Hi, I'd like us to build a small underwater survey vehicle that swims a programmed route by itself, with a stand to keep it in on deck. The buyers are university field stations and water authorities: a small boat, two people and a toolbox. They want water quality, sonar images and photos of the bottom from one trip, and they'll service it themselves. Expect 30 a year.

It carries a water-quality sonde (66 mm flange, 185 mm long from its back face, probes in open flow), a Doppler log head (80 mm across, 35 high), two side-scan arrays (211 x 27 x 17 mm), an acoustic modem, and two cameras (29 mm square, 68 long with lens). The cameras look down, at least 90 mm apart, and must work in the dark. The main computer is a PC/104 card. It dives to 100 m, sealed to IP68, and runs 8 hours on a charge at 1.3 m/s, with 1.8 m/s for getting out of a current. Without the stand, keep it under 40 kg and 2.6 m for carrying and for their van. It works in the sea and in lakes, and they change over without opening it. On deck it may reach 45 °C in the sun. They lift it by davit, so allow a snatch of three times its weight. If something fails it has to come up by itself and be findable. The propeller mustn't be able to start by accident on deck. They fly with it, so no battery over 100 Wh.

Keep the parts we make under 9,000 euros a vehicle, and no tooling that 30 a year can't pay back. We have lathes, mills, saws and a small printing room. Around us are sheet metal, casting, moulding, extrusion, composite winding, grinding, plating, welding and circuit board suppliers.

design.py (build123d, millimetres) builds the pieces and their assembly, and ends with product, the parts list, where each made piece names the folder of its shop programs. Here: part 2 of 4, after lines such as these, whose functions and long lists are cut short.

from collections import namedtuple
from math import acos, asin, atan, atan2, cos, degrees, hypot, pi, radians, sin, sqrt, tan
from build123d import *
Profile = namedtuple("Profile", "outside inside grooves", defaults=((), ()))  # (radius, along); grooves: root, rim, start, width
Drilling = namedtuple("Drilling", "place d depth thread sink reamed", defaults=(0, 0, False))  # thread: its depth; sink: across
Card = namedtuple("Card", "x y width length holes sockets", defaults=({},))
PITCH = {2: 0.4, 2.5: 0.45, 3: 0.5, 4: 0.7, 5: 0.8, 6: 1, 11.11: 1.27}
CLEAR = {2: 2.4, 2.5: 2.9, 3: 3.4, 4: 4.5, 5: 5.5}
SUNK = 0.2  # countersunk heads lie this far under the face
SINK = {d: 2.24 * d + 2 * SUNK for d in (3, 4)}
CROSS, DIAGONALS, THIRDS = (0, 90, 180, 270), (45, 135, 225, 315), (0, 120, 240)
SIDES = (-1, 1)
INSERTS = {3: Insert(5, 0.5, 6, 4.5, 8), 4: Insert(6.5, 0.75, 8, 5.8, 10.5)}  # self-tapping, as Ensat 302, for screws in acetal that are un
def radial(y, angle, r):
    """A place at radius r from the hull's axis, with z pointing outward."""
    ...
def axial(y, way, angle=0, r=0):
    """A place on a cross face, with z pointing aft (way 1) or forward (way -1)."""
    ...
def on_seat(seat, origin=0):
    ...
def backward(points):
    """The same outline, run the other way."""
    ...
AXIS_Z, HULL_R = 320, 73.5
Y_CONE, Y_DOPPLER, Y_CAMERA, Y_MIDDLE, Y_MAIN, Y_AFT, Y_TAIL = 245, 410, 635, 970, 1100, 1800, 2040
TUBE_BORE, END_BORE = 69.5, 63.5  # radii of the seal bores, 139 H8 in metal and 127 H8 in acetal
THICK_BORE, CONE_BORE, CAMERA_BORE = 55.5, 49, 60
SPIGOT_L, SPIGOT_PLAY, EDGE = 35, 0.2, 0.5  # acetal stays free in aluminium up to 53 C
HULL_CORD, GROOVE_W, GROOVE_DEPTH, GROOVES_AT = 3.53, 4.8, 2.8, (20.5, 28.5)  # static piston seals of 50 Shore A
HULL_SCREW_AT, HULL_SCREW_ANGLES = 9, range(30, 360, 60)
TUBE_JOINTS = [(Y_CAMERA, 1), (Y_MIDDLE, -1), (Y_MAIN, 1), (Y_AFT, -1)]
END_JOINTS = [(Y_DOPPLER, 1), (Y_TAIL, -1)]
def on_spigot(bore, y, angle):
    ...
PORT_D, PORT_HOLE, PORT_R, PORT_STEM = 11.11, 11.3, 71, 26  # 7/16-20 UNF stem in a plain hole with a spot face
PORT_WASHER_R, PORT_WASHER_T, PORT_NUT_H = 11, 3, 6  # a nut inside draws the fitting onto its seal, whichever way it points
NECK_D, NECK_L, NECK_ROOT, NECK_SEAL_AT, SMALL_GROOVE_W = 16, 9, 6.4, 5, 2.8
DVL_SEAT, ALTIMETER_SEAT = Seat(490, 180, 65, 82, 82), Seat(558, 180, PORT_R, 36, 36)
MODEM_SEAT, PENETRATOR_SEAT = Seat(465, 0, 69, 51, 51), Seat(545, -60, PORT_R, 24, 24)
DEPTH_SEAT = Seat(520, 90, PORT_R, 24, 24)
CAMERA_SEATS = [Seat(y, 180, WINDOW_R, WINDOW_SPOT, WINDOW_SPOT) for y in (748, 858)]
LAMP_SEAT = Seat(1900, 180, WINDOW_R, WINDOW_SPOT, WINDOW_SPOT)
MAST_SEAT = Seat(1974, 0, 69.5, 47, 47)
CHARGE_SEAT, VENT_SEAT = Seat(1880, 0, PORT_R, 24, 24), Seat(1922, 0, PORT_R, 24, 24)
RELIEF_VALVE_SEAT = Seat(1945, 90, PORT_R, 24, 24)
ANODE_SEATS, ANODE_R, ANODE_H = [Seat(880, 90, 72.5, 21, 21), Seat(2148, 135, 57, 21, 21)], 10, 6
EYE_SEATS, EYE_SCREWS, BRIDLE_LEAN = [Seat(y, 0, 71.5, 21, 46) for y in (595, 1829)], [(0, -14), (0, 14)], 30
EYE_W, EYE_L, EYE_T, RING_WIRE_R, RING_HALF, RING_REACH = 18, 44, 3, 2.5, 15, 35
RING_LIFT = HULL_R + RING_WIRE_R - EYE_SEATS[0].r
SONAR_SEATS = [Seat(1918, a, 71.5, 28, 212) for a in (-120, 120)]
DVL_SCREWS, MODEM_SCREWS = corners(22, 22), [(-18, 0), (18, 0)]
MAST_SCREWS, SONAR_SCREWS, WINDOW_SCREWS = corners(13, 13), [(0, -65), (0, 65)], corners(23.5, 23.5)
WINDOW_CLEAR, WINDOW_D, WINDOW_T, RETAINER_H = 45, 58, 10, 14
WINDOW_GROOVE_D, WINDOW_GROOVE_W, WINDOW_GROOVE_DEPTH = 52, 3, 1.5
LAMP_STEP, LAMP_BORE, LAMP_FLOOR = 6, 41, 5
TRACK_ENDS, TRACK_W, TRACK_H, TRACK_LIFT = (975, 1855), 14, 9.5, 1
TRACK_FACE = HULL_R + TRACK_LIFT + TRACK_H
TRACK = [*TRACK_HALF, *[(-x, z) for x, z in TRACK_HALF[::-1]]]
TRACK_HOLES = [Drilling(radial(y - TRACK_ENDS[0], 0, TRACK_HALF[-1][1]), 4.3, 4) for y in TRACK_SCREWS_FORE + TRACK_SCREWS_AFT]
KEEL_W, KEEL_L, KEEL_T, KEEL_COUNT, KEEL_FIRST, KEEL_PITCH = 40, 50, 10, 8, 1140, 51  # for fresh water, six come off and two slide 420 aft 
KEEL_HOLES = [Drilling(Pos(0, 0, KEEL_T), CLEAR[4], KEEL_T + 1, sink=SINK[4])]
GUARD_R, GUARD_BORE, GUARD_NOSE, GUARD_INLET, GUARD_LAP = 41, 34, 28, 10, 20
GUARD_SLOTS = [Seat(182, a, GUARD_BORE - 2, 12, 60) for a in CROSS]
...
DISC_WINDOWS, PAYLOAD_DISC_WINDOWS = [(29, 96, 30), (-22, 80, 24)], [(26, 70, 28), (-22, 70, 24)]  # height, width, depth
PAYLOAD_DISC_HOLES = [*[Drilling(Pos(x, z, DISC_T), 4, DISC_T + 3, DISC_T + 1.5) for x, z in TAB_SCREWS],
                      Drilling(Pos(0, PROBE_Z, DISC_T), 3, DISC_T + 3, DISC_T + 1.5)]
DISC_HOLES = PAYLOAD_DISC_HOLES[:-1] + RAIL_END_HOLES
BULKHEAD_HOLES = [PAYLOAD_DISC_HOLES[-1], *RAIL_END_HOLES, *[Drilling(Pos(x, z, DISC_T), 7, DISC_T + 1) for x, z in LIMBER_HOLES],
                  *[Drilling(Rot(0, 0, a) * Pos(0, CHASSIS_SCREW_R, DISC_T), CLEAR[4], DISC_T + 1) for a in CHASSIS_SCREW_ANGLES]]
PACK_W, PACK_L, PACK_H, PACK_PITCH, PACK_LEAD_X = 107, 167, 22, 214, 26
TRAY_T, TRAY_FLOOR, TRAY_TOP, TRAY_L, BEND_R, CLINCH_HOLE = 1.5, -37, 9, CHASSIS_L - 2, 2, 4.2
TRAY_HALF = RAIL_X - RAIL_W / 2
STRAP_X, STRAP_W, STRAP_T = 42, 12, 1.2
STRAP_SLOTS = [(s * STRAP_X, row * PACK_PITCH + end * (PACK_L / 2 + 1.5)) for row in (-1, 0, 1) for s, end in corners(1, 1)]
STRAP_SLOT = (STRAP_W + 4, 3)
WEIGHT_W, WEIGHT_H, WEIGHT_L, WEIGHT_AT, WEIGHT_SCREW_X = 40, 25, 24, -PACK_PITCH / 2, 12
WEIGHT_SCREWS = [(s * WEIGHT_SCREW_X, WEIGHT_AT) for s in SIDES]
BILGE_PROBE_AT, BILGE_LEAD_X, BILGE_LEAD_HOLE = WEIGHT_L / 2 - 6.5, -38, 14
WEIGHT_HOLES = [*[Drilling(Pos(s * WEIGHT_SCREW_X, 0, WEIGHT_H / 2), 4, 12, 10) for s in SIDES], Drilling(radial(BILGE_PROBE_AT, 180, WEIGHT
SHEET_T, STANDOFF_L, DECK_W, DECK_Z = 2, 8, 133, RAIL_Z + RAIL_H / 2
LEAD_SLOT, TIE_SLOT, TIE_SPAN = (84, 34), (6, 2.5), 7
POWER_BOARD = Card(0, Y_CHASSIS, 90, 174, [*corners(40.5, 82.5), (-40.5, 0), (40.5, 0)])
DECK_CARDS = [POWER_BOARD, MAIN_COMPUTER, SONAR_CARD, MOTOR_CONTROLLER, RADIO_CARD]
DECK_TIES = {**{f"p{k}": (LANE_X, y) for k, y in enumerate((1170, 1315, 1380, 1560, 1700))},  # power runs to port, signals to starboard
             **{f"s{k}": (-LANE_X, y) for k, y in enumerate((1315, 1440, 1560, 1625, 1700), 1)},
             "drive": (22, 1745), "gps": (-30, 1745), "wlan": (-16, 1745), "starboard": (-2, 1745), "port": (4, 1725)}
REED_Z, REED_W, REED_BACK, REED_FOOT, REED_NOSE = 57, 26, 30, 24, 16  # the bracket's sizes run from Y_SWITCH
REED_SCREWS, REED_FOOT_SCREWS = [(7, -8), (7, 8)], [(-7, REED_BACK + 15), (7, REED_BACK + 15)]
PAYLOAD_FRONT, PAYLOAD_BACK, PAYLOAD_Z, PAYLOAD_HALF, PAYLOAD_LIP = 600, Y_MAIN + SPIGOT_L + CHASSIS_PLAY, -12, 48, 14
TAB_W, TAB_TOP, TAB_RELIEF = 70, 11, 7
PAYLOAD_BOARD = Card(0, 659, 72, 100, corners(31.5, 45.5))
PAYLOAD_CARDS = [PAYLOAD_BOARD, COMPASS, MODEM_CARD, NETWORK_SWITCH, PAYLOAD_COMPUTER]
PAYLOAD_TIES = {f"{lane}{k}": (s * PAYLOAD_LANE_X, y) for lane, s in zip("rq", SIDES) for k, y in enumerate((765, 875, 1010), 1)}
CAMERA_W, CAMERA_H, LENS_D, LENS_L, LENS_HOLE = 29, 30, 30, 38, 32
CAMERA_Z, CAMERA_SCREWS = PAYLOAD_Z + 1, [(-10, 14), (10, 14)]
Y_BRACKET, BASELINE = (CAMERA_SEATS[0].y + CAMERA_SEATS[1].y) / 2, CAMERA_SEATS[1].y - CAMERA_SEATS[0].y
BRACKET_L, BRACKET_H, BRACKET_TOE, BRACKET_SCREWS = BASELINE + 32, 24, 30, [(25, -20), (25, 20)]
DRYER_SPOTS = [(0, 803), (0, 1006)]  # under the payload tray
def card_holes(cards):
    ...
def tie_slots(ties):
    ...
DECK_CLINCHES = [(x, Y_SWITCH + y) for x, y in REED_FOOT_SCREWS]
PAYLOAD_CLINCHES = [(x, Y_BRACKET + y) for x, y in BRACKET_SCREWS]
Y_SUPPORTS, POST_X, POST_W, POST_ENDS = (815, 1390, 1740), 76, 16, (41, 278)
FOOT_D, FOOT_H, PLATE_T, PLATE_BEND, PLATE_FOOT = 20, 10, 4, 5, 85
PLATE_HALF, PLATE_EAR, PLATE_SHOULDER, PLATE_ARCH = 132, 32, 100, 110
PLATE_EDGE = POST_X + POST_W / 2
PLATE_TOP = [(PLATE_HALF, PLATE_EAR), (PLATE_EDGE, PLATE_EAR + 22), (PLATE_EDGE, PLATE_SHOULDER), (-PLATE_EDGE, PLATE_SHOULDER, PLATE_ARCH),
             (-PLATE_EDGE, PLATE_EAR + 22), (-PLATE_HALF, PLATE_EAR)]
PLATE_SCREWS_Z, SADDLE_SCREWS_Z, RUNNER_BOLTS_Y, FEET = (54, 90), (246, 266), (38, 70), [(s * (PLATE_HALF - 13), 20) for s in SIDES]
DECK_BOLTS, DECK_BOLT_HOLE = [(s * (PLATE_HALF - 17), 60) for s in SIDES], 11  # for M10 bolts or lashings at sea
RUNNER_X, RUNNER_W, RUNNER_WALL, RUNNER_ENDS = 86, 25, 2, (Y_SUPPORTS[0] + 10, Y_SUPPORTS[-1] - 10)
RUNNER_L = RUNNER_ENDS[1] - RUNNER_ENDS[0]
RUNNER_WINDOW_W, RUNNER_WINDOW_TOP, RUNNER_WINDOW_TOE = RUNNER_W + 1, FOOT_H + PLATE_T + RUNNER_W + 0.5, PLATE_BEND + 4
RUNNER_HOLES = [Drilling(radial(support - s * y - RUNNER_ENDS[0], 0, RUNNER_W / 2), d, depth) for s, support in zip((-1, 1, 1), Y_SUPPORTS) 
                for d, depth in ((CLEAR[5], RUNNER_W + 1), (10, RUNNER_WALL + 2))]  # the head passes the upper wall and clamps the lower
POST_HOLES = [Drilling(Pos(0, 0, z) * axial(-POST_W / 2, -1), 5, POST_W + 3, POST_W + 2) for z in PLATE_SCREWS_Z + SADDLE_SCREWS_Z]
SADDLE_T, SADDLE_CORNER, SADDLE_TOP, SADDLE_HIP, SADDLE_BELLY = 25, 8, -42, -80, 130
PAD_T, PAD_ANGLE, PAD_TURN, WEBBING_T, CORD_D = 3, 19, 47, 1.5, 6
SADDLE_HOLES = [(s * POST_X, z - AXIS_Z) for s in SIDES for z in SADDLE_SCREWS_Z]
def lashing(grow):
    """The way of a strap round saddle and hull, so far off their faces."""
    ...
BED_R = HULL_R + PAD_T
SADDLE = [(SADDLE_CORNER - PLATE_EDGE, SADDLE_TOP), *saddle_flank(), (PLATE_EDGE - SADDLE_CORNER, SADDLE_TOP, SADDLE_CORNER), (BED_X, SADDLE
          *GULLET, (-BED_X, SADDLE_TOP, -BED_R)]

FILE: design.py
# ================================================================ sketches and features that many pieces share
def outline(points, plane=Plane.XY):
    with BuildSketch(plane) as sketch:
        with BuildLine():
            for a, b in zip(points, [*points[1:], points[0]]):
                if len(b) > 2:
                    RadiusArc(a[:2], b[:2], -b[2])
                else:
                    Line(a[:2], b)
        make_face()
    return sketch.sketch


def turn(profile, axis=Axis.Y):
    """The body of revolution, and its grooves."""
    plane = Plane.XY if axis == Axis.Y else Plane.XZ
    inside = profile.inside or [(0, profile.outside[0][1]), (0, profile.outside[-1][1])]
    revolve(outline([*profile.outside, *backward(inside)], plane), axis)
    for root, lip, start, width in profile.grooves:
        revolve(outline([(root, start), (lip + 0.5, start), (lip + 0.5, start + width), (root, start + width)], plane), axis, mode=Mode.SUBTRACT)


UP, DOWN = (Align.CENTER, Align.CENTER, Align.MIN), (Align.CENTER, Align.CENTER, Align.MAX)


def drill(holes):
    """Plain, reamed, tapped and countersunk holes, each with the drill's point."""
    for hole in holes:
        r = hole.d / 2
        core = r - PITCH[hole.d] / 2 if hole.thread else r
        mouth = [(hole.sink / 2, 0), (r, r - hole.sink / 2)] if hole.sink else [(r, 0)]
        thread = [(r, -hole.thread), (core, -hole.thread)] if hole.thread else []
        section = outline([(0, 0), *mouth, *thread, (core, -hole.depth), (0, -hole.depth - 0.6 * core)], Plane(hole.place * Rot(90, 0, 0)))
        revolve(section, hole.place.z_axis, mode=Mode.SUBTRACT)


def cut_seats(seats, origin):
    for seat in seats:
        with BuildSketch(on_seat(seat, origin)) as flat:
            if seat.length > seat.width:
                SlotOverall(seat.length, seat.width, rotation=90)
            else:
                Circle(seat.width / 2)
        extrude(flat.sketch, 15, mode=Mode.SUBTRACT)


def cut_window(place, through):
    """The opening behind a window, and the groove of its face seal."""
    with BuildSketch(place) as groove:
        Circle((WINDOW_GROOVE_D + WINDOW_GROOVE_W) / 2)
        Circle((WINDOW_GROOVE_D - WINDOW_GROOVE_W) / 2, mode=Mode.SUBTRACT)
    extrude(groove.sketch, -WINDOW_GROOVE_DEPTH, mode=Mode.SUBTRACT)
    with Locations(place):
        Cylinder(through / 2, 18, align=DOWN, mode=Mode.SUBTRACT)


def pierce(spots, d, plane=Plane.XY, depth=None):
    with Locations(*[plane.location * Pos(x, y) for x, y in spots]):
        Hole(d / 2, depth)


def cut_slots(spots, size, z, rotation=0):
    with BuildSketch(Plane.XY.offset(z)) as slots:
        with Locations(*spots):
            SlotOverall(*size, rotation=rotation)
    extrude(slots.sketch, 3, both=True, mode=Mode.SUBTRACT)


def channel(half, floor, top, t):
    """The section of a bent U: outer half width, height of its outer floor and of its edges."""
    way, r = (1 if top > floor else -1), BEND_R + t
    return [(-half, top), (-half, floor + way * r), (r - half, floor, way * r), (half - r, floor), (half, floor + way * r, way * r), (half, top),
            (half - t, top), (half - t, floor + way * r), (half - r, floor + way * t, -way * BEND_R), (r - half, floor + way * t),
            (t - half, floor + way * r, -way * BEND_R), (t - half, top)]


def foil(height, lead, chord, thickness):
    """A symmetric NACA section with a trailing edge 1.2 thick."""
    steps = [(1 - cos(pi * k / 10)) / 2 for k in range(1, 11)]
    half = [(5 * thickness * (0.2969 * sqrt(s) - 0.126 * s - 0.3516 * s ** 2 + 0.2843 * s ** 3 - 0.1036 * s ** 4) + 0.6 * s, lead + s * chord) for s in steps]
    with BuildSketch(Plane.XY.offset(height)) as sketch:
        with BuildLine():
            skin = Spline(*[(-x, y) for x, y in half[::-1]], (0, lead), *half)
            Line(skin @ 1, skin @ 0)
        make_face()
    return sketch.sketch


# ================================================================ hull
def make_sonde_guard():
    with BuildPart() as part:
        turn(GUARD)
        cut_seats(GUARD_SLOTS, 0)
        drill(GUARD_HOLES)
    return part.part


def make_nose_cone():
    with BuildPart() as part:
        turn(NOSE_CONE)
        drill(NOSE_CONE_HOLES)
    return part.part


def make_nose_weight():
    with BuildPart() as part:
        turn(NOSE_WEIGHT)
        drill(NOSE_WEIGHT_HOLES)
    return part.part


def make_doppler_section():
    with BuildPart() as part:
        turn(DOPPLER_SECTION)
        cut_seats(DOPPLER_SEATS, Y_DOPPLER)
        drill(sum(DOPPLER_SEATS.values(), DOPPLER_HOLES))
    return part.part


def make_camera_section():
    with BuildPart() as part:
        turn(CAMERA_SECTION)
        cut_seats(CAMERA_SECTION_SEATS, Y_CAMERA)
        for seat in CAMERA_SEATS:
            cut_window(on_seat(seat, Y_CAMERA), WINDOW_CLEAR)
        drill(sum(CAMERA_SECTION_SEATS.values(), CAMERA_SECTION_HOLES))
    return part.part


def make_middle_section():
    with BuildPart() as part:
        turn(MIDDLE_SECTION)
        cut_seats(MIDDLE_SEATS, Y_MIDDLE)
        drill(MIDDLE_HOLES)
    return part.part


def make_main_tube():
    with BuildPart() as part:
        turn(MAIN_TUBE)
        cut_seats(MAIN_TUBE_SEATS, Y_MAIN)
        drill(sum(MAIN_TUBE_SEATS.values(), MAIN_TUBE_HOLES))
    return part.part


def make_aft_section():
    with BuildPart() as part:
        turn(AFT_SECTION)
        cut_seats(AFT_SEATS, Y_AFT)
        cut_window(on_seat(LAMP_SEAT, Y_AFT), LAMP_BORE)
        with Locations(on_seat(LAMP_SEAT, Y_AFT)):
            Cylinder(WINDOW_CLEAR / 2, LAMP_STEP, align=DOWN, mode=Mode.SUBTRACT)
        drill(sum(AFT_SEATS.values(), AFT_HOLES))
    return part.part


def make_tail_cone():
    with BuildPart() as part:
        turn(TAIL_CONE)
        cut_seats(TAIL_SEATS, Y_TAIL)
        drill(sum(TAIL_SEATS.values(), TAIL_CONE_HOLES))
    return part.part


# ================================================================ hull fittings
def make_window():
    with BuildPart() as part:
        turn(WINDOW, Axis.Z)
    return part.part


def make_window_retainer():
    with BuildPart() as part:
        turn(RETAINER, Axis.Z)
        drill(RETAINER_HOLES)
    return part.part


def make_lamp_heat_sink():
    with BuildPart() as part:
        turn(LAMP_SINK, Axis.Z)
        drill(LAMP_SINK_HOLES)
    return part.part


def make_port_washer():
    with BuildPart() as part:
        Cylinder(PORT_WASHER_R, PORT_WASHER_T + 1, align=UP)
        with Locations(Pos(0, 0, PORT_WASHER_T - THICK_BORE) * Rot(90, 0, 0)):
            Cylinder(THICK_BORE, 3 * PORT_WASHER_R, mode=Mode.INTERSECT)  # lies in the hull's bore and gives the nut a flat seat
        Hole(PORT_HOLE / 2 + 0.1)
    return part.part


def make_keel_track():
    with BuildPart() as part:
        extrude(outline(TRACK, Plane.XZ), TRACK_ENDS[1] - TRACK_ENDS[0], dir=(0, 1, 0))
        drill(TRACK_HOLES)
    return part.part


def make_keel_weight():
    with BuildPart() as part:
        Box(KEEL_W, KEEL_L, KEEL_T, align=UP)
        drill(KEEL_HOLES)
    return part.part


def make_mast_foot():
    with BuildPart() as part:
        turn(MAST_FOOT, Axis.Z)
        drill(MAST_FOOT_HOLES)
    return part.part


def make_mast():
    with BuildPart() as part:
        for height, across, along in MAST_SECTIONS:
            with BuildSketch(Plane.XY.offset(height)):
                Ellipse(across, along)
        loft()
        fillet(part.edges().sort_by(Axis.Z)[-1], 2)
        Cylinder(MAST_BORE, MAST_H, align=UP, mode=Mode.SUBTRACT)
        Cone(MAST_BORE + 0.6, MAST_BORE, 0.6, align=UP, mode=Mode.SUBTRACT)
    return part.part


def stop_dogs(start, height):
    """Two opposed dogs on top of the post; those of key and base meet at both ends of the throw."""
    for a in (start, start + 180):
        first, last = ((POST_R * cos(radians(b)), POST_R * sin(radians(b))) for b in (a, a + KEY_DOG_ANGLE))
        extrude(outline([(0, 0), first, (*last, POST_R)], Plane.XY.offset(POST_H - KEY_DOG_H)), height)


def make_switch_base():
    with BuildPart() as part:
        with BuildSketch(Plane.XY.offset(-8)):
            RectangleRounded(BASE_W, BASE_L, 5)
        extrude(amount=12)
        with Locations(Pos(0, 0, -HULL_R) * Rot(90, 0, 0)):
            Cylinder(HULL_R + BASE_T, 2 * BASE_L, mode=Mode.INTERSECT)
        for s in SIDES:  # a seat with a hump for each band
            with Locations((0, s * BAND_PITCH / 2)):
                Box(BASE_W, BAND_W + 0.6, 20, mode=Mode.SUBTRACT)
            with BuildSketch(Pos(0, s * BAND_PITCH / 2, -HULL_R) * Rot(90, 0, 0)) as hump:
                add(outline(band_way(0)))
                Rectangle(BASE_W, 2 * HUMP_Z, align=(Align.CENTER, Align.MIN), mode=Mode.INTERSECT)
            extrude(hump.sketch, BAND_W / 2 + 0.3, both=True)
        with BuildSketch(Pos(0, -BAND_PITCH / 2, HUMP_Z - HULL_R + 5) * Rot(90, 0, 0)) as bed:  # the lanyard is hitched round the band here
            SlotCenterToCenter(10, 2 * HUMP_R, rotation=90)
        extrude(bed.sketch, BAND_W, both=True, mode=Mode.SUBTRACT)
        Cylinder(POST_R, POST_H - KEY_DOG_H, align=UP)
        stop_dogs(0, KEY_DOG_H - 0.6)
        with Locations(Pos(0, 0, LOCK_Z) * Rot(0, 90, 0)):  # boss for the lock
            Cylinder(LOCK_R + 2.3, LOCK_FROM + LOCK_L, align=UP)
            Cylinder(LOCK_R + 0.1, LOCK_FROM + LOCK_L, align=UP, mode=Mode.SUBTRACT)
        with Locations(Pos(0, 0, -HULL_R) * Rot(90, 0, 0)):
            Cylinder(HULL_R, 2 * BASE_L, mode=Mode.SUBTRACT)
        with Locations((0, 0, KEY_FLOOR)):
            Cylinder(KEY_R + 0.2, POST_H, align=UP, mode=Mode.SUBTRACT)
        with Locations((0, 0, POST_H)):
            Cone(KEY_R + 0.2, KEY_R + 0.8, KEY_DOG_H + 1.5, align=DOWN, mode=Mode.SUBTRACT)
        with Locations(*[Pos(0, 0, KEY_PIN_Z) * axial(s * POST_R, s) for s in SIDES]):
            Hole(2.1, 6)  # the pins are set in epoxy
        with Locations((0, POST_R - 3, KEY_FLOOR + 3)):
            Box(4, 8, 3, mode=Mode.SUBTRACT)  # lets the sea in under the key, so that pressure doesn't clamp it
    return part.part


def make_switch_key():
    with BuildPart() as part:
        turn(Profile([(KEY_R - 0.6, KEY_FLOOR + 0.4), (KEY_R, KEY_FLOOR + 1), (KEY_R, POST_H)],
                     grooves=[(KEY_PIN_R - 0.4, KEY_R, KEY_PIN_Z - 2.5, 5)]), Axis.Z)  # for the two pins that keep the key in
        with BuildSketch(Plane.XY.offset(POST_H)):
            with Locations((LEVER_L / 2 - POST_R / 2, 0)):
                SlotOverall(LEVER_L + POST_R, 2 * POST_R)
        extrude(amount=LEVER_T)
        fillet(part.edges().group_by(Axis.Z)[-1], 2.5)
        stop_dogs(KEY_DOG_ANGLE, KEY_DOG_H)
        with Locations(Pos(KEY_R, 0, KEY_MAGNET_Z) * Rot(0, 90, 0)):
            Hole(3.1, KEY_R + 6)  # the magnet is potted here
        with Locations(*[Rot(0, 0, a) * Pos(KEY_R, 0, LOCK_Z) * Rot(0, 90, 0) for a in (0, -KEY_THROW)]):
            Hole(LOCK_PIN_R + 0.15, LOCK_STROKE)  # safe and armed
    return part.part


# ================================================================ fins and propeller drive
def make_fin():
    with BuildPart() as part:
        loft([foil(*section) for section in FIN_SECTIONS])
        split(bisect_by=Plane(Pos(0, 0, FIN_ROOT_R) * Rot(-FIN_ROOT_SLOPE, 0, 0)))
        with Locations((0, 0, FIN_SEAT_R + BUSH_FLANGE_T + 0.05)):
            Cylinder(4.8, 5, align=UP)  # thrust boss
        with Locations((0, 0, FIN_SEAT_R)):
            Cylinder(STOCK_R + 0.15, STOCK_FLAT_FROM - FIN_SEAT_R, align=UP, mode=Mode.SUBTRACT)
        with BuildSketch(Plane.XY.offset(STOCK_FLAT_FROM)):
            Circle(STOCK_R + 0.15)
            with Locations((STOCK_FLAT, 0)):
                Rectangle(5, 10, align=(Align.MIN, Align.CENTER), mode=Mode.SUBTRACT)
        extrude(amount=STOCK_ENDS[1] + 1 - STOCK_FLAT_FROM, mode=Mode.SUBTRACT)
        with Locations(Pos(FIN_SCREW_SEAT + 4, 0, FIN_SCREW_R) * Rot(0, 90, 0)):
            CounterBoreHole(CLEAR[2.5] / 2, 2.6, 4)
    return part.part


def make_fin_stock():
    with BuildPart() as part:  # strain-hardened bar, ASTM A276 condition B, 690 MPa at yield
        turn(FIN_STOCK, Axis.Z)
        with Locations(*[(s * (TANG_W / 2 + 2), 0, STOCK_ENDS[0]) for s in SIDES]):
            Box(4, 8, TANG_L, align=UP, mode=Mode.SUBTRACT)
        flat = [(STOCK_FLAT, STOCK_FLAT_FROM), (STOCK_FLAT + 2, STOCK_FLAT_FROM - 2 / STOCK_SLOPE), (STOCK_FLAT + 2, STOCK_ENDS[1]), (STOCK_FLAT, STOCK_ENDS[1])]
        extrude(outline(flat, Plane.XZ), 4, both=True, mode=Mode.SUBTRACT)
        drill(FIN_STOCK_HOLES)
    return part.part


def make_fin_bush():
    with BuildPart() as part:
        turn(FIN_BUSH, Axis.Z)
    return part.part


def make_fin_coupler():
    with BuildPart() as part:
        with BuildSketch():
            with Locations((0, -CRANK / 2)):
                SlotCenterToCenter(CRANK, 2 * LINK_R, rotation=90)
        extrude(amount=LINK_T)
        drill(COUPLER_HOLES)
        extrude(outline(SPLINE), LINK_T, mode=Mode.SUBTRACT)  # 24-tooth servo spline
    return part.part


def make_fin_tiller():
    """It is fused to the tang's end on its inner face, away from the bush"""
    with BuildPart() as part:
        extrude(outline(TILLER), LINK_T)
        with BuildSketch() as openings:
            RectangleRounded(*TANG_HOLE)
            with Locations((0, -FORK_L)):
                SlotOverall(2 * (FORK_L - FORK_ROOT), FORK_W, rotation=90)
        extrude(openings.sketch, LINK_T, mode=Mode.SUBTRACT)
    return part.part


def make_motor_mount():
    with BuildPart() as part:
        turn(MOTOR_MOUNT)
        drill(MOTOR_MOUNT_HOLES)
    return part.part


def make_servo_carrier():
    with BuildPart() as part:
        turn(SERVO_CARRIER)
        with Locations(*[radial(MOUNT_END + CARRIER_T, a, CARRIER_FLAT) for a in CROSS]):
            Box(30, CARRIER_END, 5, align=(Align.CENTER, Align.MIN, Align.MIN), mode=Mode.SUBTRACT)
        for a in CROSS[:2]:
            with BuildSketch(radial(FIN_AT + SERVO_OFFSET, a, 0)):
                RectangleRounded(*SERVO_POCKET)
            extrude(amount=CARRIER_R, both=True, mode=Mode.SUBTRACT)
        drill(sum(SERVO_HOLES.values(), CARRIER_HOLES))
    return part.part


def make_stern_tube():
    with BuildPart() as part:
        turn(STERN_TUBE)
        drill(STERN_TUBE_HOLES)
    return part.part


def make_bearing_cap():
    with BuildPart() as part:
        Cylinder(CAP_R, CAP_T, align=UP)
        Hole(CAP_BORE)
        drill(CAP_HOLES)
    return part.part


def make_seal_backing_ring():
    with BuildPart() as part:
        Cylinder(BACKING_R, BACKING_T, align=UP)
        Hole(BACKING_BORE / 2)
    return part.part

def make_propeller_shaft():
    with BuildPart() as part:
        turn(SHAFT)
        drill(SHAFT_HOLES)
    return part.part


def make_shaft_coupling():
    with BuildPart() as part:
        turn(COUPLING)
        with Locations(axial(COUPLING_ENDS[1], 1)):
            Box(COUPLING_SLOT[0], 3 * COUPLING_R, COUPLING_SLOT[1], align=DOWN, mode=Mode.SUBTRACT)
        extrude(outline([(SLOT_FLARE, COUPLING_ENDS[1]), (-SLOT_FLARE, COUPLING_ENDS[1]), (0, COUPLING_ENDS[1] - SLOT_FLARE)]), 2 * COUPLING_R, both=True, mode=Mode.SUBTRACT)
        drill(COUPLING_HOLES)
    return part.part


def make_propeller():
    with BuildPart() as part:
        for blade in range(BLADES):
            for r, chord, thickness in BLADE_SECTIONS:
                with BuildSketch(radial(PROP_AT, blade * 360 / BLADES, r)):
                    Ellipse(chord / 2, thickness / 2, rotation=degrees(atan(PROP_PITCH / (2 * pi * r))))
            loft()
        with Locations(axial(PROP_AT, 1)):
            Cylinder(PROP_R, 40, mode=Mode.INTERSECT)
        turn(Profile([(ogive(HUB_ENDS[0]), HUB_ENDS[0]), (12, HUB_ENDS[1], 90)], [(SHAFT_R + 0.1, y) for y in HUB_ENDS]))
        with BuildSketch():  # slot for the drive pin
            with Locations((0, PROP_PIN_AT - 2.5)):
                SlotOverall(8, 3.2, rotation=90)
        extrude(amount=10.5, both=True, mode=Mode.SUBTRACT)
    return part.part


def make_duct():
    front, back = DUCT_ENDS
    with BuildPart() as part:
        revolve(outline([(DUCT_BORE + 3, front + 2), (DUCT_BORE + 8, front + 3, 2.6), (DUCT_BORE + 2.5, back), (DUCT_BORE + 1, back),
                         (DUCT_BORE, PROP_AT + 10), (DUCT_BORE, PROP_AT - 6)]), Axis.Y)
        turn(Profile([(ogive(STERN_FLANGE_END), STERN_FLANGE_END), (ogive(COLLAR_END), COLLAR_END, OGIVE_R)],
                     [(STERN_NOSE + 1, STERN_FLANGE_END), (STERN_NOSE + 0.25, STERN_FLANGE_END + 1), (STERN_NOSE + 0.25, STERN_END + 0.5),
                      (SEAL_R - 3, STERN_END + 0.5), (SEAL_R - 3, COLLAR_END)]))  # the collar's lip keeps the seals in
        strut = [(28, STERN_FLANGE_END + 3), (DUCT_BORE + 6, front + 2), (DUCT_BORE + 4, front + 9), (22, front - 2)]
        for a in DIAGONALS:
            extrude(outline(strut, Plane(Rot(0, a, 0))), STRUT_T / 2, both=True)
        with Locations(*[axial(COLLAR_END, 1, a, STERN_SCREW_R) for a in CROSS]):
            CounterBoreHole(CLEAR[3] / 2, 3.25, COLLAR_END - DUCT_SCREW_SEAT, 30)
    return part.part


# ================================================================ chassis
def disc_outline(r, windows):
    with BuildSketch() as sketch:
        Circle(r)
        for height, width, depth in windows:
            with Locations((0, height)):
                SlotOverall(width, depth, mode=Mode.SUBTRACT)
    return sketch.sketch


def make_chassis_disc():
    with BuildPart() as part:
        extrude(disc_outline(DISC_R, DISC_WINDOWS), DISC_T)
        drill(DISC_HOLES)
    return part.part


def make_chassis_bulkhead():
    with BuildPart() as part:
        extrude(disc_outline(BULKHEAD_R, DISC_WINDOWS), DISC_T)
        drill(BULKHEAD_HOLES)
    return part.part


def make_payload_disc():
    with BuildPart() as part:
        extrude(disc_outline(PAYLOAD_DISC_R, PAYLOAD_DISC_WINDOWS), DISC_T)
        drill(PAYLOAD_DISC_HOLES)
    return part.part


def make_chassis_rail():
    with BuildPart() as part:
        Box(RAIL_W, CHASSIS_L, RAIL_H)
        drill(RAIL_HOLES)
    return part.part


def make_battery_tray():
    with BuildPart() as part:
        extrude(outline(channel(TRAY_HALF, TRAY_FLOOR - TRAY_T, TRAY_TOP, TRAY_T), Plane.XZ), TRAY_L / 2, both=True)
        cut_slots(STRAP_SLOTS, STRAP_SLOT, TRAY_FLOOR)
        pierce(WEIGHT_SCREWS, CLEAR[4])
        pierce([(BILGE_LEAD_X, WEIGHT_AT)], BILGE_LEAD_HOLE)
        pierce([(y, RAIL_Z) for y in TRAY_SCREWS_Y], CLINCH_HOLE, Plane.YZ)
    return part.part


def make_trim_weight():
    with BuildPart() as part:
        Box(WEIGHT_W, WEIGHT_L, WEIGHT_H)
        drill(WEIGHT_HOLES)
    return part.part


def make_deck():
    with BuildPart() as part:
        with BuildSketch():
            RectangleRounded(DECK_W, TRAY_L, 3)
            with GridLocations(1, PACK_PITCH, 1, 2):
                SlotOverall(*LEAD_SLOT, mode=Mode.SUBTRACT)
            with Locations(*[(s * RAIL_X, y) for s in SIDES for y in DECK_SCREWS_Y]):
                Circle(CLEAR[3] / 2, mode=Mode.SUBTRACT)
        extrude(amount=SHEET_T)
        pierce([(x, y - Y_CHASSIS) for x, y in card_holes(DECK_CARDS) + DECK_CLINCHES], CLINCH_HOLE)
        cut_slots([(x, y - Y_CHASSIS) for x, y in tie_slots(DECK_TIES)], TIE_SLOT, 0, 90)
    return part.part


def make_reed_bracket():
    low, r = DECK_Z + SHEET_T, BEND_R + SHEET_T
    back, toe = REED_BACK + SHEET_T, REED_BACK + REED_FOOT
    section = [(-REED_NOSE, REED_Z), (-REED_NOSE, REED_Z - SHEET_T), (back - r, REED_Z - SHEET_T), (REED_BACK, REED_Z - r, -BEND_R), (REED_BACK, low + r),
               (REED_BACK + r, low, r), (toe, low), (toe, low + SHEET_T), (REED_BACK + r, low + SHEET_T), (back, low + r, -BEND_R), (back, REED_Z - r), (back - r, REED_Z, r)]
    with BuildPart() as part:
        extrude(outline(section, Plane.YZ), REED_W / 2, both=True)
        pierce(REED_SCREWS, CLINCH_HOLE)
        pierce(REED_FOOT_SCREWS, CLEAR[3])
    return part.part


def make_payload_tray():
    middle, half = (PAYLOAD_FRONT + PAYLOAD_BACK) / 2, (PAYLOAD_BACK - PAYLOAD_FRONT) / 2
    with BuildPart() as part:
        extrude(outline(channel(PAYLOAD_HALF, PAYLOAD_Z, PAYLOAD_Z - PAYLOAD_LIP, SHEET_T), Plane.XZ), half - TAB_RELIEF, both=True)
        extrude(outline(channel(half, PAYLOAD_Z - SHEET_T, TAB_TOP, SHEET_T), Plane.YZ), TAB_W / 2, both=True)
        pierce(TAB_SCREWS, CLEAR[4], Plane.XZ)
        pierce([(0, seat.y - middle) for seat in CAMERA_SEATS], LENS_HOLE)
        pierce([(x, y - middle) for x, y in card_holes(PAYLOAD_CARDS) + PAYLOAD_CLINCHES + DRYER_SPOTS], CLINCH_HOLE)
        cut_slots([(x, y - middle) for x, y in tie_slots(PAYLOAD_TIES)], TIE_SLOT, PAYLOAD_Z, 90)
    return part.part


def make_camera_bracket():
    x, r = CAMERA_W / 2, BEND_R + SHEET_T
    section = [(x, BRACKET_H), (x, r), (x + r, 0, r), (BRACKET_TOE, 0), (BRACKET_TOE, SHEET_T), (x + r, SHEET_T), (x + SHEET_T, r, -BEND_R), (x + SHEET_T, BRACKET_H)]
    with BuildPart() as part:
        extrude(outline(section, Plane.XZ), BRACKET_L / 2, both=True)
        pierce(BRACKET_SCREWS, CLEAR[3])
        pierce([(s * BASELINE / 2 + y, CAMERA_Z - PAYLOAD_Z + z) for s in SIDES for y, z in CAMERA_SCREWS], CLEAR[3], Plane.YZ)
    return part.part


# ================================================================ circuit boards
def card_outline(card):
    with BuildSketch() as sketch:
        RectangleRounded(card.width, card.length, 3)
        with Locations(*card.holes):
            Circle(1.6, mode=Mode.SUBTRACT)
    return sketch.sketch


def make_power_board():
    with BuildPart() as part:
        extrude(card_outline(POWER_BOARD), BOARD_T)
    return part.part


def make_payload_board():
    with BuildPart() as part:
        extrude(card_outline(PAYLOAD_BOARD), BOARD_T)
    return part.part


def make_servo_board():
    with BuildPart() as part:
        extrude(card_outline(Card(0, 0, SERVO_BOARD_W, SERVO_BOARD_W, SERVO_BOARD_HOLES)), BOARD_T)
        Hole(SERVO_BOARD_EYE / 2)  # the motor's leads pass here
    return part.part


def make_lamp_board():
    with BuildPart() as part:
        Cylinder(LAMP_BOARD_D / 2, BOARD_T, align=UP)
        pierce(LAMP_SCREWS, 3.2)
    return part.part


# ================================================================ cradle
def make_cradle_plate():
    r = PLATE_BEND + PLATE_T
    knee = FOOT_H + r
    foot = [(-PLATE_T, knee), (PLATE_BEND, FOOT_H, r), (PLATE_FOOT, FOOT_H), (PLATE_FOOT, FOOT_H + PLATE_T), (PLATE_BEND, FOOT_H + PLATE_T), (0, knee, -PLATE_BEND)]
    with BuildPart() as part:
        extrude(outline(foot, Plane.YZ), PLATE_HALF, both=True)
        extrude(outline([(-PLATE_HALF, knee), (PLATE_HALF, knee), *PLATE_TOP], Plane.XZ), PLATE_T)
        pierce([(s * POST_X, z) for s in SIDES for z in PLATE_SCREWS_Z], CLEAR[5], Plane.XZ)
        pierce([(s * RUNNER_X, y) for s in SIDES for y in RUNNER_BOLTS_Y], CLEAR[5])
        pierce(DECK_BOLTS, DECK_BOLT_HOLE)
        with Locations(*[(s * RUNNER_X, RUNNER_WINDOW_TOE) for s in SIDES]):
            Box(RUNNER_WINDOW_W, 20, RUNNER_WINDOW_TOP, align=(Align.CENTER, Align.MAX, Align.MIN), mode=Mode.SUBTRACT)
    return part.part


def make_cradle_post():
    with BuildPart() as part:
        with Locations((0, 0, POST_ENDS[0])):
            Box(POST_W, POST_W, POST_ENDS[1] - POST_ENDS[0], align=UP)
        drill(POST_HOLES)
    return part.part


def make_cradle_runner():
    with BuildPart() as part:
        with BuildSketch(Plane.XZ):
            RectangleRounded(RUNNER_W, RUNNER_W, 2 * RUNNER_WALL)
            RectangleRounded(RUNNER_W - 2 * RUNNER_WALL, RUNNER_W - 2 * RUNNER_WALL, RUNNER_WALL, mode=Mode.SUBTRACT)
        extrude(amount=-RUNNER_L)
        drill(RUNNER_HOLES)
    return part.part


def make_saddle():
    with BuildPart() as part:
        extrude(outline(SADDLE), SADDLE_T)
        pierce(SADDLE_HOLES, CLEAR[5])
    return part.part


def make_saddle_pad():
    x, y = sin(radians(PAD_ANGLE / 2)), -cos(radians(PAD_ANGLE / 2))
    with BuildPart() as part:
        extrude(outline([(-BED_R * x, BED_R * y), (BED_R * x, BED_R * y, BED_R), (HULL_R * x, HULL_R * y), (-HULL_R * x, HULL_R * y, -HULL_R)]), SADDLE_T)
    return part.part


# ================================================================ bought units
def make_hull_strap():
    with BuildPart() as part:
        extrude(outline(lashing(WEBBING_T)), SADDLE_T)
        with Locations((PLATE_EDGE + 5, (SADDLE_HIP + SADDLE_TOP - SADDLE_CORNER) / 2)):
            Box(9, 34, SADDLE_T, align=UP)  # cam buckle
        extrude(outline(lashing(0)), SADDLE_T, mode=Mode.SUBTRACT)
    return part.part


def make_shock_cord():
    with BuildPart() as part:
        extrude(outline(lashing(CORD_D)), CORD_D)
        extrude(outline(lashing(0)), CORD_D, mode=Mode.SUBTRACT)
        fillet(part.edges().filter_by(Plane.XY), CORD_D / 2 - 0.3)
    return part.part


def make_hull_band():
    with BuildPart() as part:
        extrude(outline(band_way(BAND_T), Plane.XZ), BAND_W / 2, both=True)
        with Locations((HULL_R, 0)):
            Box(7, BAND_W + 3, 16)  # buckle
        extrude(outline(band_way(0), Plane.XZ), BAND_W, both=True, mode=Mode.SUBTRACT)
    return part.part


def make_lifting_ring():
    side = RING_REACH - RING_HALF
    with BuildPart() as part:
        with BuildLine() as path:
            FilletPolyline((side, RING_HALF), (0, RING_HALF), (0, -RING_HALF), (side, -RING_HALF), radius=2 * RING_WIRE_R)
            ThreePointArc((side, -RING_HALF), (RING_REACH, 0), (side, RING_HALF))
        with BuildSketch(Plane.XZ):
            Circle(RING_WIRE_R)
        sweep(path=path.wire())
    return part.part


def make_pad_eye():
    with BuildPart() as part:
        with BuildSketch():
            SlotOverall(EYE_L, EYE_W, rotation=90)
        extrude(amount=EYE_T)
        r = RING_WIRE_R + EYE_T
        extrude(outline([(-r, 0), (r, 0), (r, RING_LIFT), (0, RING_LIFT + r, r), (-r, RING_LIFT, r)], Plane.YZ), EYE_W / 2, both=True)
        pierce([(0, RING_LIFT)], 2 * RING_WIRE_R + 0.2, Plane.YZ)
        drill([Drilling(Pos(x, y, EYE_T), CLEAR[4], EYE_T + 1, sink=SINK[4]) for x, y in EYE_SCREWS])
    return part.part


def make_lock_body():
    back, end = LOCK_GUIDE + LOCK_STROKE, LOCK_L + LOCK_COLLAR
    with BuildPart() as part:
        turn(Profile([(LOCK_R - EDGE, 0), (LOCK_R, EDGE), (LOCK_R, LOCK_L), (LOCK_R + 1.5, LOCK_L), (LOCK_R + 1.5, end)],
                     [(r + 0.03, z) for r, ends in ((LOCK_PIN_R, (0, back)), (LOCK_STEM_R, (back, end))) for z in ends]), Axis.Z)
    return part.part


def make_lock_pin():
    knob = LOCK_L + LOCK_COLLAR
    with BuildPart() as part:
        turn(Profile([(LOCK_PIN_R - EDGE, -LOCK_STROKE), (LOCK_PIN_R, EDGE - LOCK_STROKE), (LOCK_PIN_R, LOCK_GUIDE), (LOCK_STEM_R, LOCK_GUIDE), (LOCK_STEM_R, knob),
                      (LOCK_R, knob), (LOCK_R, knob + 6), (8, knob + 9), (8, knob + 11), (6, knob + 13, 2)]), Axis.Z)
    return part.part


def make_anode():
    with BuildPart() as part:
        turn(Profile([(ANODE_R, 0), (ANODE_R, ANODE_H - 3), (ANODE_R - 3, ANODE_H, 3)]), Axis.Z)
        with Locations((0, 0, ANODE_H)):
            CounterBoreHole(CLEAR[3] / 2, 3.25, ANODE_H - LUG_T)
    return part.part


def make_lanyard_float():
    with BuildPart() as part:
        Cylinder(FOB_R, 60, align=UP)
        fillet(part.edges().filter_by(GeomType.CIRCLE), 11)
        Hole(3)
    return part.part


def make_sonde():
    with BuildPart() as part:
        turn(Profile([*NECK, (33, 0), (33, SONDE_FLANGE_T), (23, SONDE_FLANGE_T), (23, 108), (21, 110)], grooves=NECK_GROOVE), Axis.Z)
        with Locations((0, 0, 110)):
            with PolarLocations(13, 4):
                Cylinder(6.5, 75, align=UP)  # conductivity, oxygen, turbidity and chlorophyll probes
        with PolarLocations(SONDE_SCREW_R, 4, 45):
            Hole(CLEAR[3] / 2)
    return part.part


UNIT_SCREW_SEAT, DVL_H, MODEM_H, MODEM_R, MODEM_CABLE_Z, MODEM_CABLE_TURN = 12, 35, 46, 25, 32, 55


def make_doppler_head():
    with BuildPart() as part:
        turn(Profile([*NECK, (40, 0), (40, DVL_H - 12), (8, DVL_H)], grooves=NECK_GROOVE), Axis.Z)
        with Locations(*[Rot(0, 0, a) * Pos(24, 0, DVL_H - 7.5) * Rot(0, 20, 0) for a in CROSS]):
            Cylinder(12, 5, align=UP, mode=Mode.SUBTRACT)  # the four beams' faces
        with Locations(*[(x, y, DVL_H) for x, y in DVL_SCREWS]):
            CounterBoreHole(CLEAR[4] / 2, 4, DVL_H - UNIT_SCREW_SEAT)
    return part.part


def make_modem_transducer():
    with BuildPart() as part:
        turn(Profile([(MODEM_R, 0), (MODEM_R, MODEM_H - 4), (MODEM_R - 4, MODEM_H, 4)]), Axis.Z)
        with Locations(Pos(0, 0, MODEM_CABLE_Z) * Rot(0, 0, MODEM_CABLE_TURN) * axial(MODEM_R - 2, 1)):
            Cone(6, 4.5, 8, align=UP)
        with Locations(*[(x, y, MODEM_H) for x, y in MODEM_SCREWS]):
            CounterBoreHole(CLEAR[4] / 2, 3.8, MODEM_H - UNIT_SCREW_SEAT)
    return part.part


def make_side_scan_array():
    seat = SONAR_SEATS[0]
    with BuildPart() as part:
        with BuildSketch():
            SlotOverall(seat.length - 1, seat.width - 1, rotation=90)
        extrude(amount=17)
        fillet(part.edges().group_by(Axis.Z)[-1], 6)
        turn(Profile(NECK, grooves=NECK_GROOVE), Axis.Z)
        with Locations(*[(x, y, 17) for x, y in SONAR_SCREWS]):
            CounterBoreHole(CLEAR[4] / 2, 4, 17 - UNIT_SCREW_SEAT)
    return part.part


PORT_HEX_H, PORT_GROOVE, PENETRATOR_Z, PENETRATOR_ARM, PENETRATOR_TURN = 6, 1.15, 13, 15, -40


def port_body():
    """Threaded stem, hexagon and face-seal groove of a 7/16-20 bulkhead fitting."""
    with BuildSketch() as hexagon:
        RegularPolygon(9.5, 6, major_radius=False)
    extrude(hexagon.sketch, PORT_HEX_H)
    Cylinder(PORT_D / 2, PORT_STEM, align=DOWN)
    revolve(outline([(6.2, 0), (8.3, 0), (8.3, PORT_GROOVE), (6.2, PORT_GROOVE)], Plane.XZ), Axis.Z, mode=Mode.SUBTRACT)


def make_altimeter():
    with BuildPart() as part:
        port_body()
        turn(Profile([(17, 3), (17, 10), (15, 12, 2)]), Axis.Z)
        with Locations(*[(s * 17, 0, 4) for s in SIDES]):
            Box(4, 30, 9, align=UP, mode=Mode.SUBTRACT)  # flats for a 30 mm spanner
    return part.part


def make_depth_sensor():
    with BuildPart() as part:
        port_body()
        with Locations((0, 0, PORT_HEX_H)):
            Hole(2.5, 3)
    return part.part


def make_penetrator():
    with BuildPart() as part:
        port_body()
        turn(Profile([(8, PORT_HEX_H), (8, 18), (5, 21, 3)]), Axis.Z)
        with Locations(Pos(0, 0, PENETRATOR_Z) * Rot(0, 90, 0)):
            Cylinder(4.5, PENETRATOR_ARM, align=UP)
    return part.part


def make_charging_connector():
    with BuildPart() as part:  # the shorting plug is on it when the vehicle is on, the blanking plug when it is off
        port_body()
        turn(Profile([(7.75, PORT_HEX_H), (7.75, 10), (10, 10), (10, 21), (8, 23)]), Axis.Z)
    return part.part


def make_vacuum_plug():
    with BuildPart() as part:
        port_body()
        turn(Profile([(5, PORT_HEX_H), (5, 7), (8, 7), (8, 11), (7, 12)]), Axis.Z)
    return part.part


def make_relief_valve():
    with BuildPart() as part:
        port_body()
        turn(Profile([(8.5, PORT_HEX_H), (8.5, 11), (7.5, 12)]), Axis.Z)
    return part.part


def make_aerial():
    r = AERIAL_TAIL - 0.05
    with BuildPart() as part:  # its solid stem plugs the mast foot with two O-rings
        turn(Profile([(r, -NECK_L), (r, MAST_STUB), (MAST_BORE - 0.2, MAST_STUB), (MAST_BORE - 0.2, MAST_STUB + AERIAL_L)],
                     grooves=[(AERIAL_TAIL - PORT_GROOVE, r, z - 1, 2) for z in AERIAL_SEALS_AT]), Axis.Z)
    return part.part


def make_mast_light():
    r = MAST_BORE - 0.2
    with BuildPart() as part:
        turn(Profile([(r, 0), (r, BEACON_H - 5), (r - 5, BEACON_H, 5)]), Axis.Z)
    return part.part


def make_motor_stator():
    with BuildPart() as part:
        turn(Profile([(MOTOR_R - 2, -MOTOR_L), (MOTOR_R, 2 - MOTOR_L), (MOTOR_R, -1), (MOTOR_R - 1, 0), (MOTOR_PILOT - 0.02, 0), (MOTOR_PILOT - 0.02, 2)],
                     [(0, -MOTOR_L), (0, 5 - MOTOR_L), (SHAFT_R + 0.02, 5 - MOTOR_L), (SHAFT_R + 0.02, 14 - MOTOR_L), (14.5, 14 - MOTOR_L), (14.5, -10),
                      (SHAFT_R + 0.02, -10), (SHAFT_R + 0.02, 2)]))
        drill([Drilling(axial(0, 1, a, MOTOR_SCREW_R), 4, 10, 9) for a in DIAGONALS])
    return part.part


def make_motor_rotor():
    r = SHAFT_R - 0.01
    with BuildPart() as part:
        turn(Profile([(r, 6 - MOTOR_L), (r, 14.1 - MOTOR_L), (14, 14.1 - MOTOR_L), (14, -10.1), (r, -10.1), (r, MOTOR_SHAFT_L - EDGE), (r - EDGE, MOTOR_SHAFT_L)]))
        with Locations((0, MOTOR_SHAFT_L, MOTOR_FLAT)):
            Box(8, 30, 2, align=UP, mode=Mode.SUBTRACT)
    return part.part


def make_servo_case():
    with BuildPart() as part:
        with BuildSketch(Plane.XY.offset(SERVO_FOOT)):
            with Locations((0, SERVO_OFFSET)):
                RectangleRounded(SERVO_W, SERVO_L, 2)
        extrude(amount=SERVO_TOP - 1.5 - SERVO_FOOT)
        with BuildSketch(Plane.XY.offset(CARRIER_FLAT)):
            with Locations((0, SERVO_OFFSET)):
                RectangleRounded(SERVO_W - 1, SERVO_HOLE_PITCH + 5, 1.5)
                with GridLocations(1, SERVO_HOLE_PITCH, 1, 2):
                    Circle(CLEAR[2] / 2, mode=Mode.SUBTRACT)
        extrude(amount=SERVO_LUG_T)
        with Locations((0, 0, SERVO_TOP)):
            Cylinder(6, 2, align=DOWN)
            Hole(2.53, 8)
        with Locations((0, 0, SERVO_TOP - 8)):
            Cylinder(3.6, 1.1, align=UP, mode=Mode.SUBTRACT)
    return part.part


def make_servo_output():
    with BuildPart() as part:
        extrude(outline(SPLINE, Plane.XY.offset(COUPLER_FROM)), LINK_T - 0.2)
        turn(Profile([(3.5, SERVO_TOP - 7.95), (3.5, SERVO_TOP - 6.95), (2.5, SERVO_TOP - 6.95), (2.5, SERVO_TOP + 0.4), (3.6, SERVO_TOP + 0.4), (3.6, COUPLER_FROM)]), Axis.Z)
        with Locations((0, 0, SPLINE_TOP)):
            Hole(1.5, 7)
    return part.part


def make_battery_pack():
    with BuildPart() as part:
        Box(PACK_W, PACK_L, PACK_H)
        fillet(part.edges().filter_by(Axis.Y), 4)
    return part.part


def make_pack_strap():
    with BuildPart() as part:
        with BuildSketch(Plane.YZ):
            RectangleRounded(PACK_L + 2 * STRAP_T, 2 * PACK_H + TRAY_T + 2 * STRAP_T, STRAP_T)
            Rectangle(PACK_L, 2 * PACK_H + TRAY_T, mode=Mode.SUBTRACT)
        extrude(amount=STRAP_W / 2, both=True)
    return part.part


def socket_mouth(socket):
    """The middle of a socket's mouth on its card; the plug comes out along z."""
    return Pos(socket.x, socket.y, BOARD_T + 0.7 + socket.height / 2) * Rot(0, 0, socket.facing) * axial(0, 1)


def make_card(card, block, block_y=0, fins=0):
    """A bought electronics card, with its sockets and its screening can or heat sink; its small parts are left off."""
    with BuildPart() as part:
        extrude(card_outline(card), BOARD_T)
        with Locations((0, block_y, BOARD_T)):
            Box(*block, align=UP)
        if fins:
            with Locations((0, block_y, BOARD_T + block[2] / 2)):
                with GridLocations(block[0] / fins, 1, fins - 1, 1):
                    Box(block[0] / fins / 2, block[1], block[2], align=UP, mode=Mode.SUBTRACT)
        for socket in card.sockets.values():
            with Locations(socket_mouth(socket)):
                if socket.plug == "SMA":
                    Cylinder(socket.width / 2, 6, align=DOWN)
                    with Locations((0, 0, -5)):
                        Box(7, socket.height + 1.4, 6, align=DOWN)
                else:
                    Box(socket.width + 1.4, socket.height + 1.4, 7, align=DOWN)
                    Box(socket.width + 0.2, socket.height + 0.2, 6, align=DOWN, mode=Mode.SUBTRACT)
    return part.part


CAMERA_SOCKET = Pos(0, 6, CAMERA_H + 2.8) * axial(0, 1)


def make_camera():
    with BuildPart() as part:
        with BuildSketch():
            RectangleRounded(CAMERA_W, CAMERA_W, 2)
        extrude(amount=CAMERA_H)
        turn(Profile([(LENS_D / 2, -LENS_L), (LENS_D / 2, -5), (12.7, -5), (12.7, 0)], [(12, -LENS_L), (9, 3 - LENS_L), (0, 3 - LENS_L), (0, 0)]), Axis.Z)  # C-mount lens
        drill([Drilling(Pos(CAMERA_W / 2, y, z) * Rot(0, 90, 0), 3, 6, 5) for y, z in CAMERA_SCREWS])
        with Locations(CAMERA_SOCKET):
            Box(8.9, 5.6, 7, align=DOWN)
            Box(7.7, 4.4, 6, align=DOWN, mode=Mode.SUBTRACT)
    return part.part


LUG_T = 3


def make_reed_switch():
    with BuildPart() as part:
        Box(7, 28, 7, align=UP)
        with Locations((6, 0)):
            Box(11, 28, LUG_T, align=UP)
        pierce(REED_SCREWS, CLEAR[3])
    return part.part


def make_leak_probe():
    with BuildPart() as part:
        with BuildSketch():
            RectangleRounded(22, 13, 4)
        extrude(amount=LUG_T)
        with Locations(*[(s * 5, -4.75) for s in SIDES]):
            Box(3, 3.5, 5, align=UP)  # electrodes, at the lower edge
        Hole(CLEAR[3] / 2)
    return part.part


def make_desiccant_pack():
    with BuildPart() as part:
        with BuildSketch():
            RectangleRounded(44, 28, 6)
        extrude(amount=14)
        with Locations((0, 0, 14)):
            CounterBoreHole(CLEAR[3] / 2, 4, 14 - LUG_T)
    return part.part


# ================================================================ standard parts
def hex_socket(across, top, depth):
    with BuildSketch(Plane.XY.offset(top)) as hexagon:
        RegularPolygon(across / 2, 6, major_radius=False)
    extrude(hexagon.sketch, -depth, mode=Mode.SUBTRACT)


def shank(d, length):
    return [(0.4 * d, -length), (d / 2, 0.1 * d - length)]


def make_cap_screw(d, length):
    head, key = {2: (3.8, 1.5), 2.5: (4.5, 2), 3: (5.5, 2.5), 4: (7, 3), 5: (8.5, 4)}[d]
    with BuildPart() as part:
        turn(Profile([*shank(d, length), (d / 2, 0), (head / 2, 0), (head / 2, 0.9 * d), (0.45 * head, d)]), Axis.Z)
        hex_socket(key, d, 0.55 * d)
    return part.part


def make_button_screw(d, length):
    with BuildPart() as part:
        turn(Profile([*shank(d, length), (d / 2, 0), (0.95 * d, 0), (0.95 * d, 0.08 * d), (0.42 * d, 0.55 * d, d)]), Axis.Z)
        hex_socket({3: 2, 4: 2.5, 5: 3}[d], 0.55 * d, 0.33 * d)
    return part.part


def make_countersunk_screw(d, length):
    with BuildPart() as part:
        turn(Profile([*shank(d, length), (d / 2, -0.62 * d), (1.12 * d, 0)]), Axis.Z)
        hex_socket({3: 2, 4: 2.5}[d], 0, 0.44 * d)
    return part.part


def make_set_screw(d, length):
    with BuildPart() as part:
        turn(Profile([*shank(d, length), (d / 2, 0)]), Axis.Z)
        hex_socket(d / 2, 0, d / 2)
    return part.part


def make_lock_nut(d):
    flats, body, height = {5: (8, 4.7, 6.2), 6: (10, 5.2, 7)}[d]
    with BuildPart() as part:
        with BuildSketch():
            RegularPolygon(flats / 2, 6, major_radius=False)
        extrude(amount=body)
        Cylinder(0.45 * flats, height, align=UP)
        Hole(d / 2)
    return part.part


def make_nut(d, flats, height):
    with BuildPart() as part:
        with BuildSketch():
            RegularPolygon(flats / 2, 6, major_radius=False)
        extrude(amount=height)
        Hole(d / 2)
    return part.part


def make_ring(bore, outside, height):
    with BuildPart() as part:
        Cylinder(outside / 2, height, align=UP)
        Hole(bore / 2)
    return part.part


def make_insert(d):
    insert = INSERTS[d]
    with BuildPart() as part:  # its cutting slot is left off
        turn(Profile([*shank(insert.outside, insert.length), (insert.outside / 2, 0)], [(d / 2, -insert.length), (d / 2, 0)]), Axis.Z)
    return part.part


def make_rubber_foot(height):
    with BuildPart() as part:
        Cone(0.42 * FOOT_D, FOOT_D / 2, height, align=DOWN)
    return part.part


def make_pin(d, length):
    with BuildPart() as part:
        Cylinder(d / 2, length, align=UP)
        chamfer(part.edges().filter_by(GeomType.CIRCLE), 0.3)
    return part.part


def make_e_clip(groove, outside, thickness):
    with BuildPart() as part:
        with BuildSketch():
            Circle(outside / 2)
            Circle(groove / 2, mode=Mode.SUBTRACT)
            Rectangle(outside, 0.85 * groove, align=(Align.MIN, Align.CENTER), mode=Mode.SUBTRACT)
        extrude(amount=thickness)
    return part.part


def make_o_ring(bore, cord):
    with BuildPart() as part:
        Torus((bore + cord) / 2, cord / 2)
    return part.part

def make_lip_seal():
    with BuildPart() as part:  # the open side faces the sea; the rubber case is 0.2 over its bore
        revolve(outline([(RUNNING_R + 1, 0), (SEAL_R - 0.2, 0), (SEAL_R + 0.1, 1), (SEAL_R + 0.1, SEAL_W), (SEAL_R - 2, SEAL_W), (SEAL_R - 2, 2), (RUNNING_R + 2.5, 2),
                         (RUNNING_R + 2.5, 6), (RUNNING_R - 0.2, 6), (RUNNING_R - 0.2, 5)], Plane.XZ), Axis.Z)
    return part.part


def make_clinch_nut():
    with BuildPart() as part:
        turn(Profile([(CLINCH_HOLE / 2, -0.9), (CLINCH_HOLE / 2, 0), (3.15, 0), (3.15, 1.5)], [(1.5, -0.9), (1.5, 1.5)]), Axis.Z)
    return part.part


def make_pillar():
    with BuildPart() as part:
        with BuildSketch():
            RegularPolygon(2.75, 6, major_radius=False)
        extrude(amount=PILLAR_L)
        Cylinder(1.5, 6, align=DOWN)
        with Locations((0, 0, PILLAR_L)):
            Hole(1.5, 6)
    return part.part


# ================================================================ places in the product
HULL = Pos(0, 0, AXIS_Z)
TAIL = HULL * Pos(0, Y_TAIL, 0)
CHASSIS = HULL * Pos(0, Y_CHASSIS, 0)
FLIP = Rot(180, 0, 0)
FINS = [TAIL * radial(FIN_AT, a, 0) for a in CROSS]
FIN_NAMES = ["upper rudder", "port plane", "lower rudder", "starboard plane"]
SWITCH = HULL * radial(Y_SWITCH, 0, HULL_R)
REED = HULL * Pos(0, Y_SWITCH, REED_Z)
SONDE = HULL * axial(Y_CONE - GUARD_LAP, -1)
WINDOWS = [HULL * on_seat(seat) for seat in (*CAMERA_SEATS, LAMP_SEAT)]
LAMP = WINDOWS[-1]
MAST, DVL, MODEM = (HULL * on_seat(seat) for seat in (MAST_SEAT, DVL_SEAT, MODEM_SEAT))
ARRAYS = [HULL * on_seat(seat) for seat in SONAR_SEATS]
ALTIMETER, DEPTH, CHARGE, VENT = (HULL * on_seat(seat) for seat in (ALTIMETER_SEAT, DEPTH_SEAT, CHARGE_SEAT, VENT_SEAT))
PENETRATOR = HULL * on_seat(PENETRATOR_SEAT) * Rot(0, 0, PENETRATOR_TURN)
RELIEF_VALVE = HULL * on_seat(RELIEF_VALVE_SEAT)
PORTS = [ALTIMETER, DEPTH, HULL * on_seat(PENETRATOR_SEAT), CHARGE, VENT, RELIEF_VALVE]
PAD_EYES = [HULL * on_seat(seat) for seat in EYE_SEATS]
LIFTING_RINGS = [eye * Pos(0, 0, RING_LIFT) * Rot(0, 0, 90) for eye in PAD_EYES]
LOCK = SWITCH * Pos(LOCK_FROM, 0, LOCK_Z) * Rot(0, 90, 0)
SPIGOTS = sorted([(y, way, bore) for joints, bore in ((TUBE_JOINTS, TUBE_BORE), (END_JOINTS, END_BORE)) for y, way in joints])  # from the nose aft; the last is metal
KEEL_WEIGHTS = [HULL * radial(KEEL_FIRST + k * KEEL_PITCH, 180, TRACK_FACE) for k in range(KEEL_COUNT)]
TRIM_WEIGHT = CHASSIS * Pos(0, WEIGHT_AT, TRAY_FLOOR - TRAY_T - WEIGHT_H / 2)
SERVO_BOARD = TAIL * axial(MOUNT_FRONT - PILLAR_L, -1)
DISCS = [CHASSIS * Rot(0, 0, a) * axial(-CHASSIS_L / 2, -1) for a in (0, 180)]
PAYLOAD_DISC = HULL * axial(PAYLOAD_FRONT, -1)
PROBES = [disc * Pos(0, PROBE_Z, DISC_T) for disc in (PAYLOAD_DISC, DISCS[1])] + [TRIM_WEIGHT * radial(BILGE_PROBE_AT, 180, WEIGHT_H / 2)]
TAIL_PROBE = TAIL * axial(TAIL_RECESSES[0][1], 1, 180, TAIL_PROBE_R)
RAILS = [CHASSIS * Rot(0, 0, a) * Pos(RAIL_X, 0, RAIL_Z) for a in (0, 180)]
# Row, layer, turn about z and roll of each pack: three leads rise through each gap
PACKS = [CHASSIS * Pos(0, row * PACK_PITCH, TRAY_FLOOR + (layer + 0.5) * PACK_H) * Rot(0, 0, about) * Rot(0, roll, 0)
         for row, layer, about, roll in [(-1, 0, 0, 0), (0, 0, 0, 180), (1, 0, 180, 180), (-1, 1, 0, 180), (0, 1, 180, 180), (1, 1, 180, 180)]]
CAMERAS = [HULL * Pos(0, seat.y, CAMERA_Z) for seat in CAMERA_SEATS]
STANDOFFS = [HULL * Pos(x, y, z) for cards, z in ((DECK_CARDS, DECK_Z), (PAYLOAD_CARDS, PAYLOAD_Z - SHEET_T)) for x, y in card_holes(cards)]
SUPPORTS = [Pos(0, y, 0) * Rot(0, 0, a) for y, a in zip(Y_SUPPORTS, (0, 180, 180))]
SADDLES = [support * HULL * axial(0, -1) for support in SUPPORTS]
RUNNER_BOLTS = [support * Pos(s * RUNNER_X, y, FOOT_H) for support in SUPPORTS for s in SIDES for y in RUNNER_BOLTS_Y]


def card_place(card):
    return HULL * Pos(card.x, card.y, (DECK_Z if card in DECK_CARDS else PAYLOAD_Z - SHEET_T) + STANDOFF_L)


def joint_screws(joints):
    return [HULL * radial(y + way * HULL_SCREW_AT, a, HULL_R - SUNK) for y, way in joints for a in HULL_SCREW_ANGLES]


def joint_rings(joints):
    return [HULL * axial(y + way * at, way) for y, way in joints for at in GROOVES_AT]


# Where each small part sits; it comes in against its own z.
AT = {
    "Tube screw": joint_screws(TUBE_JOINTS),
    "End screw": joint_screws(END_JOINTS),
    "Joint insert": [HULL * on_spigot(bore - SUNK, y + way * HULL_SCREW_AT, a) for y, way, bore in SPIGOTS[:-1] for a in HULL_SCREW_ANGLES],
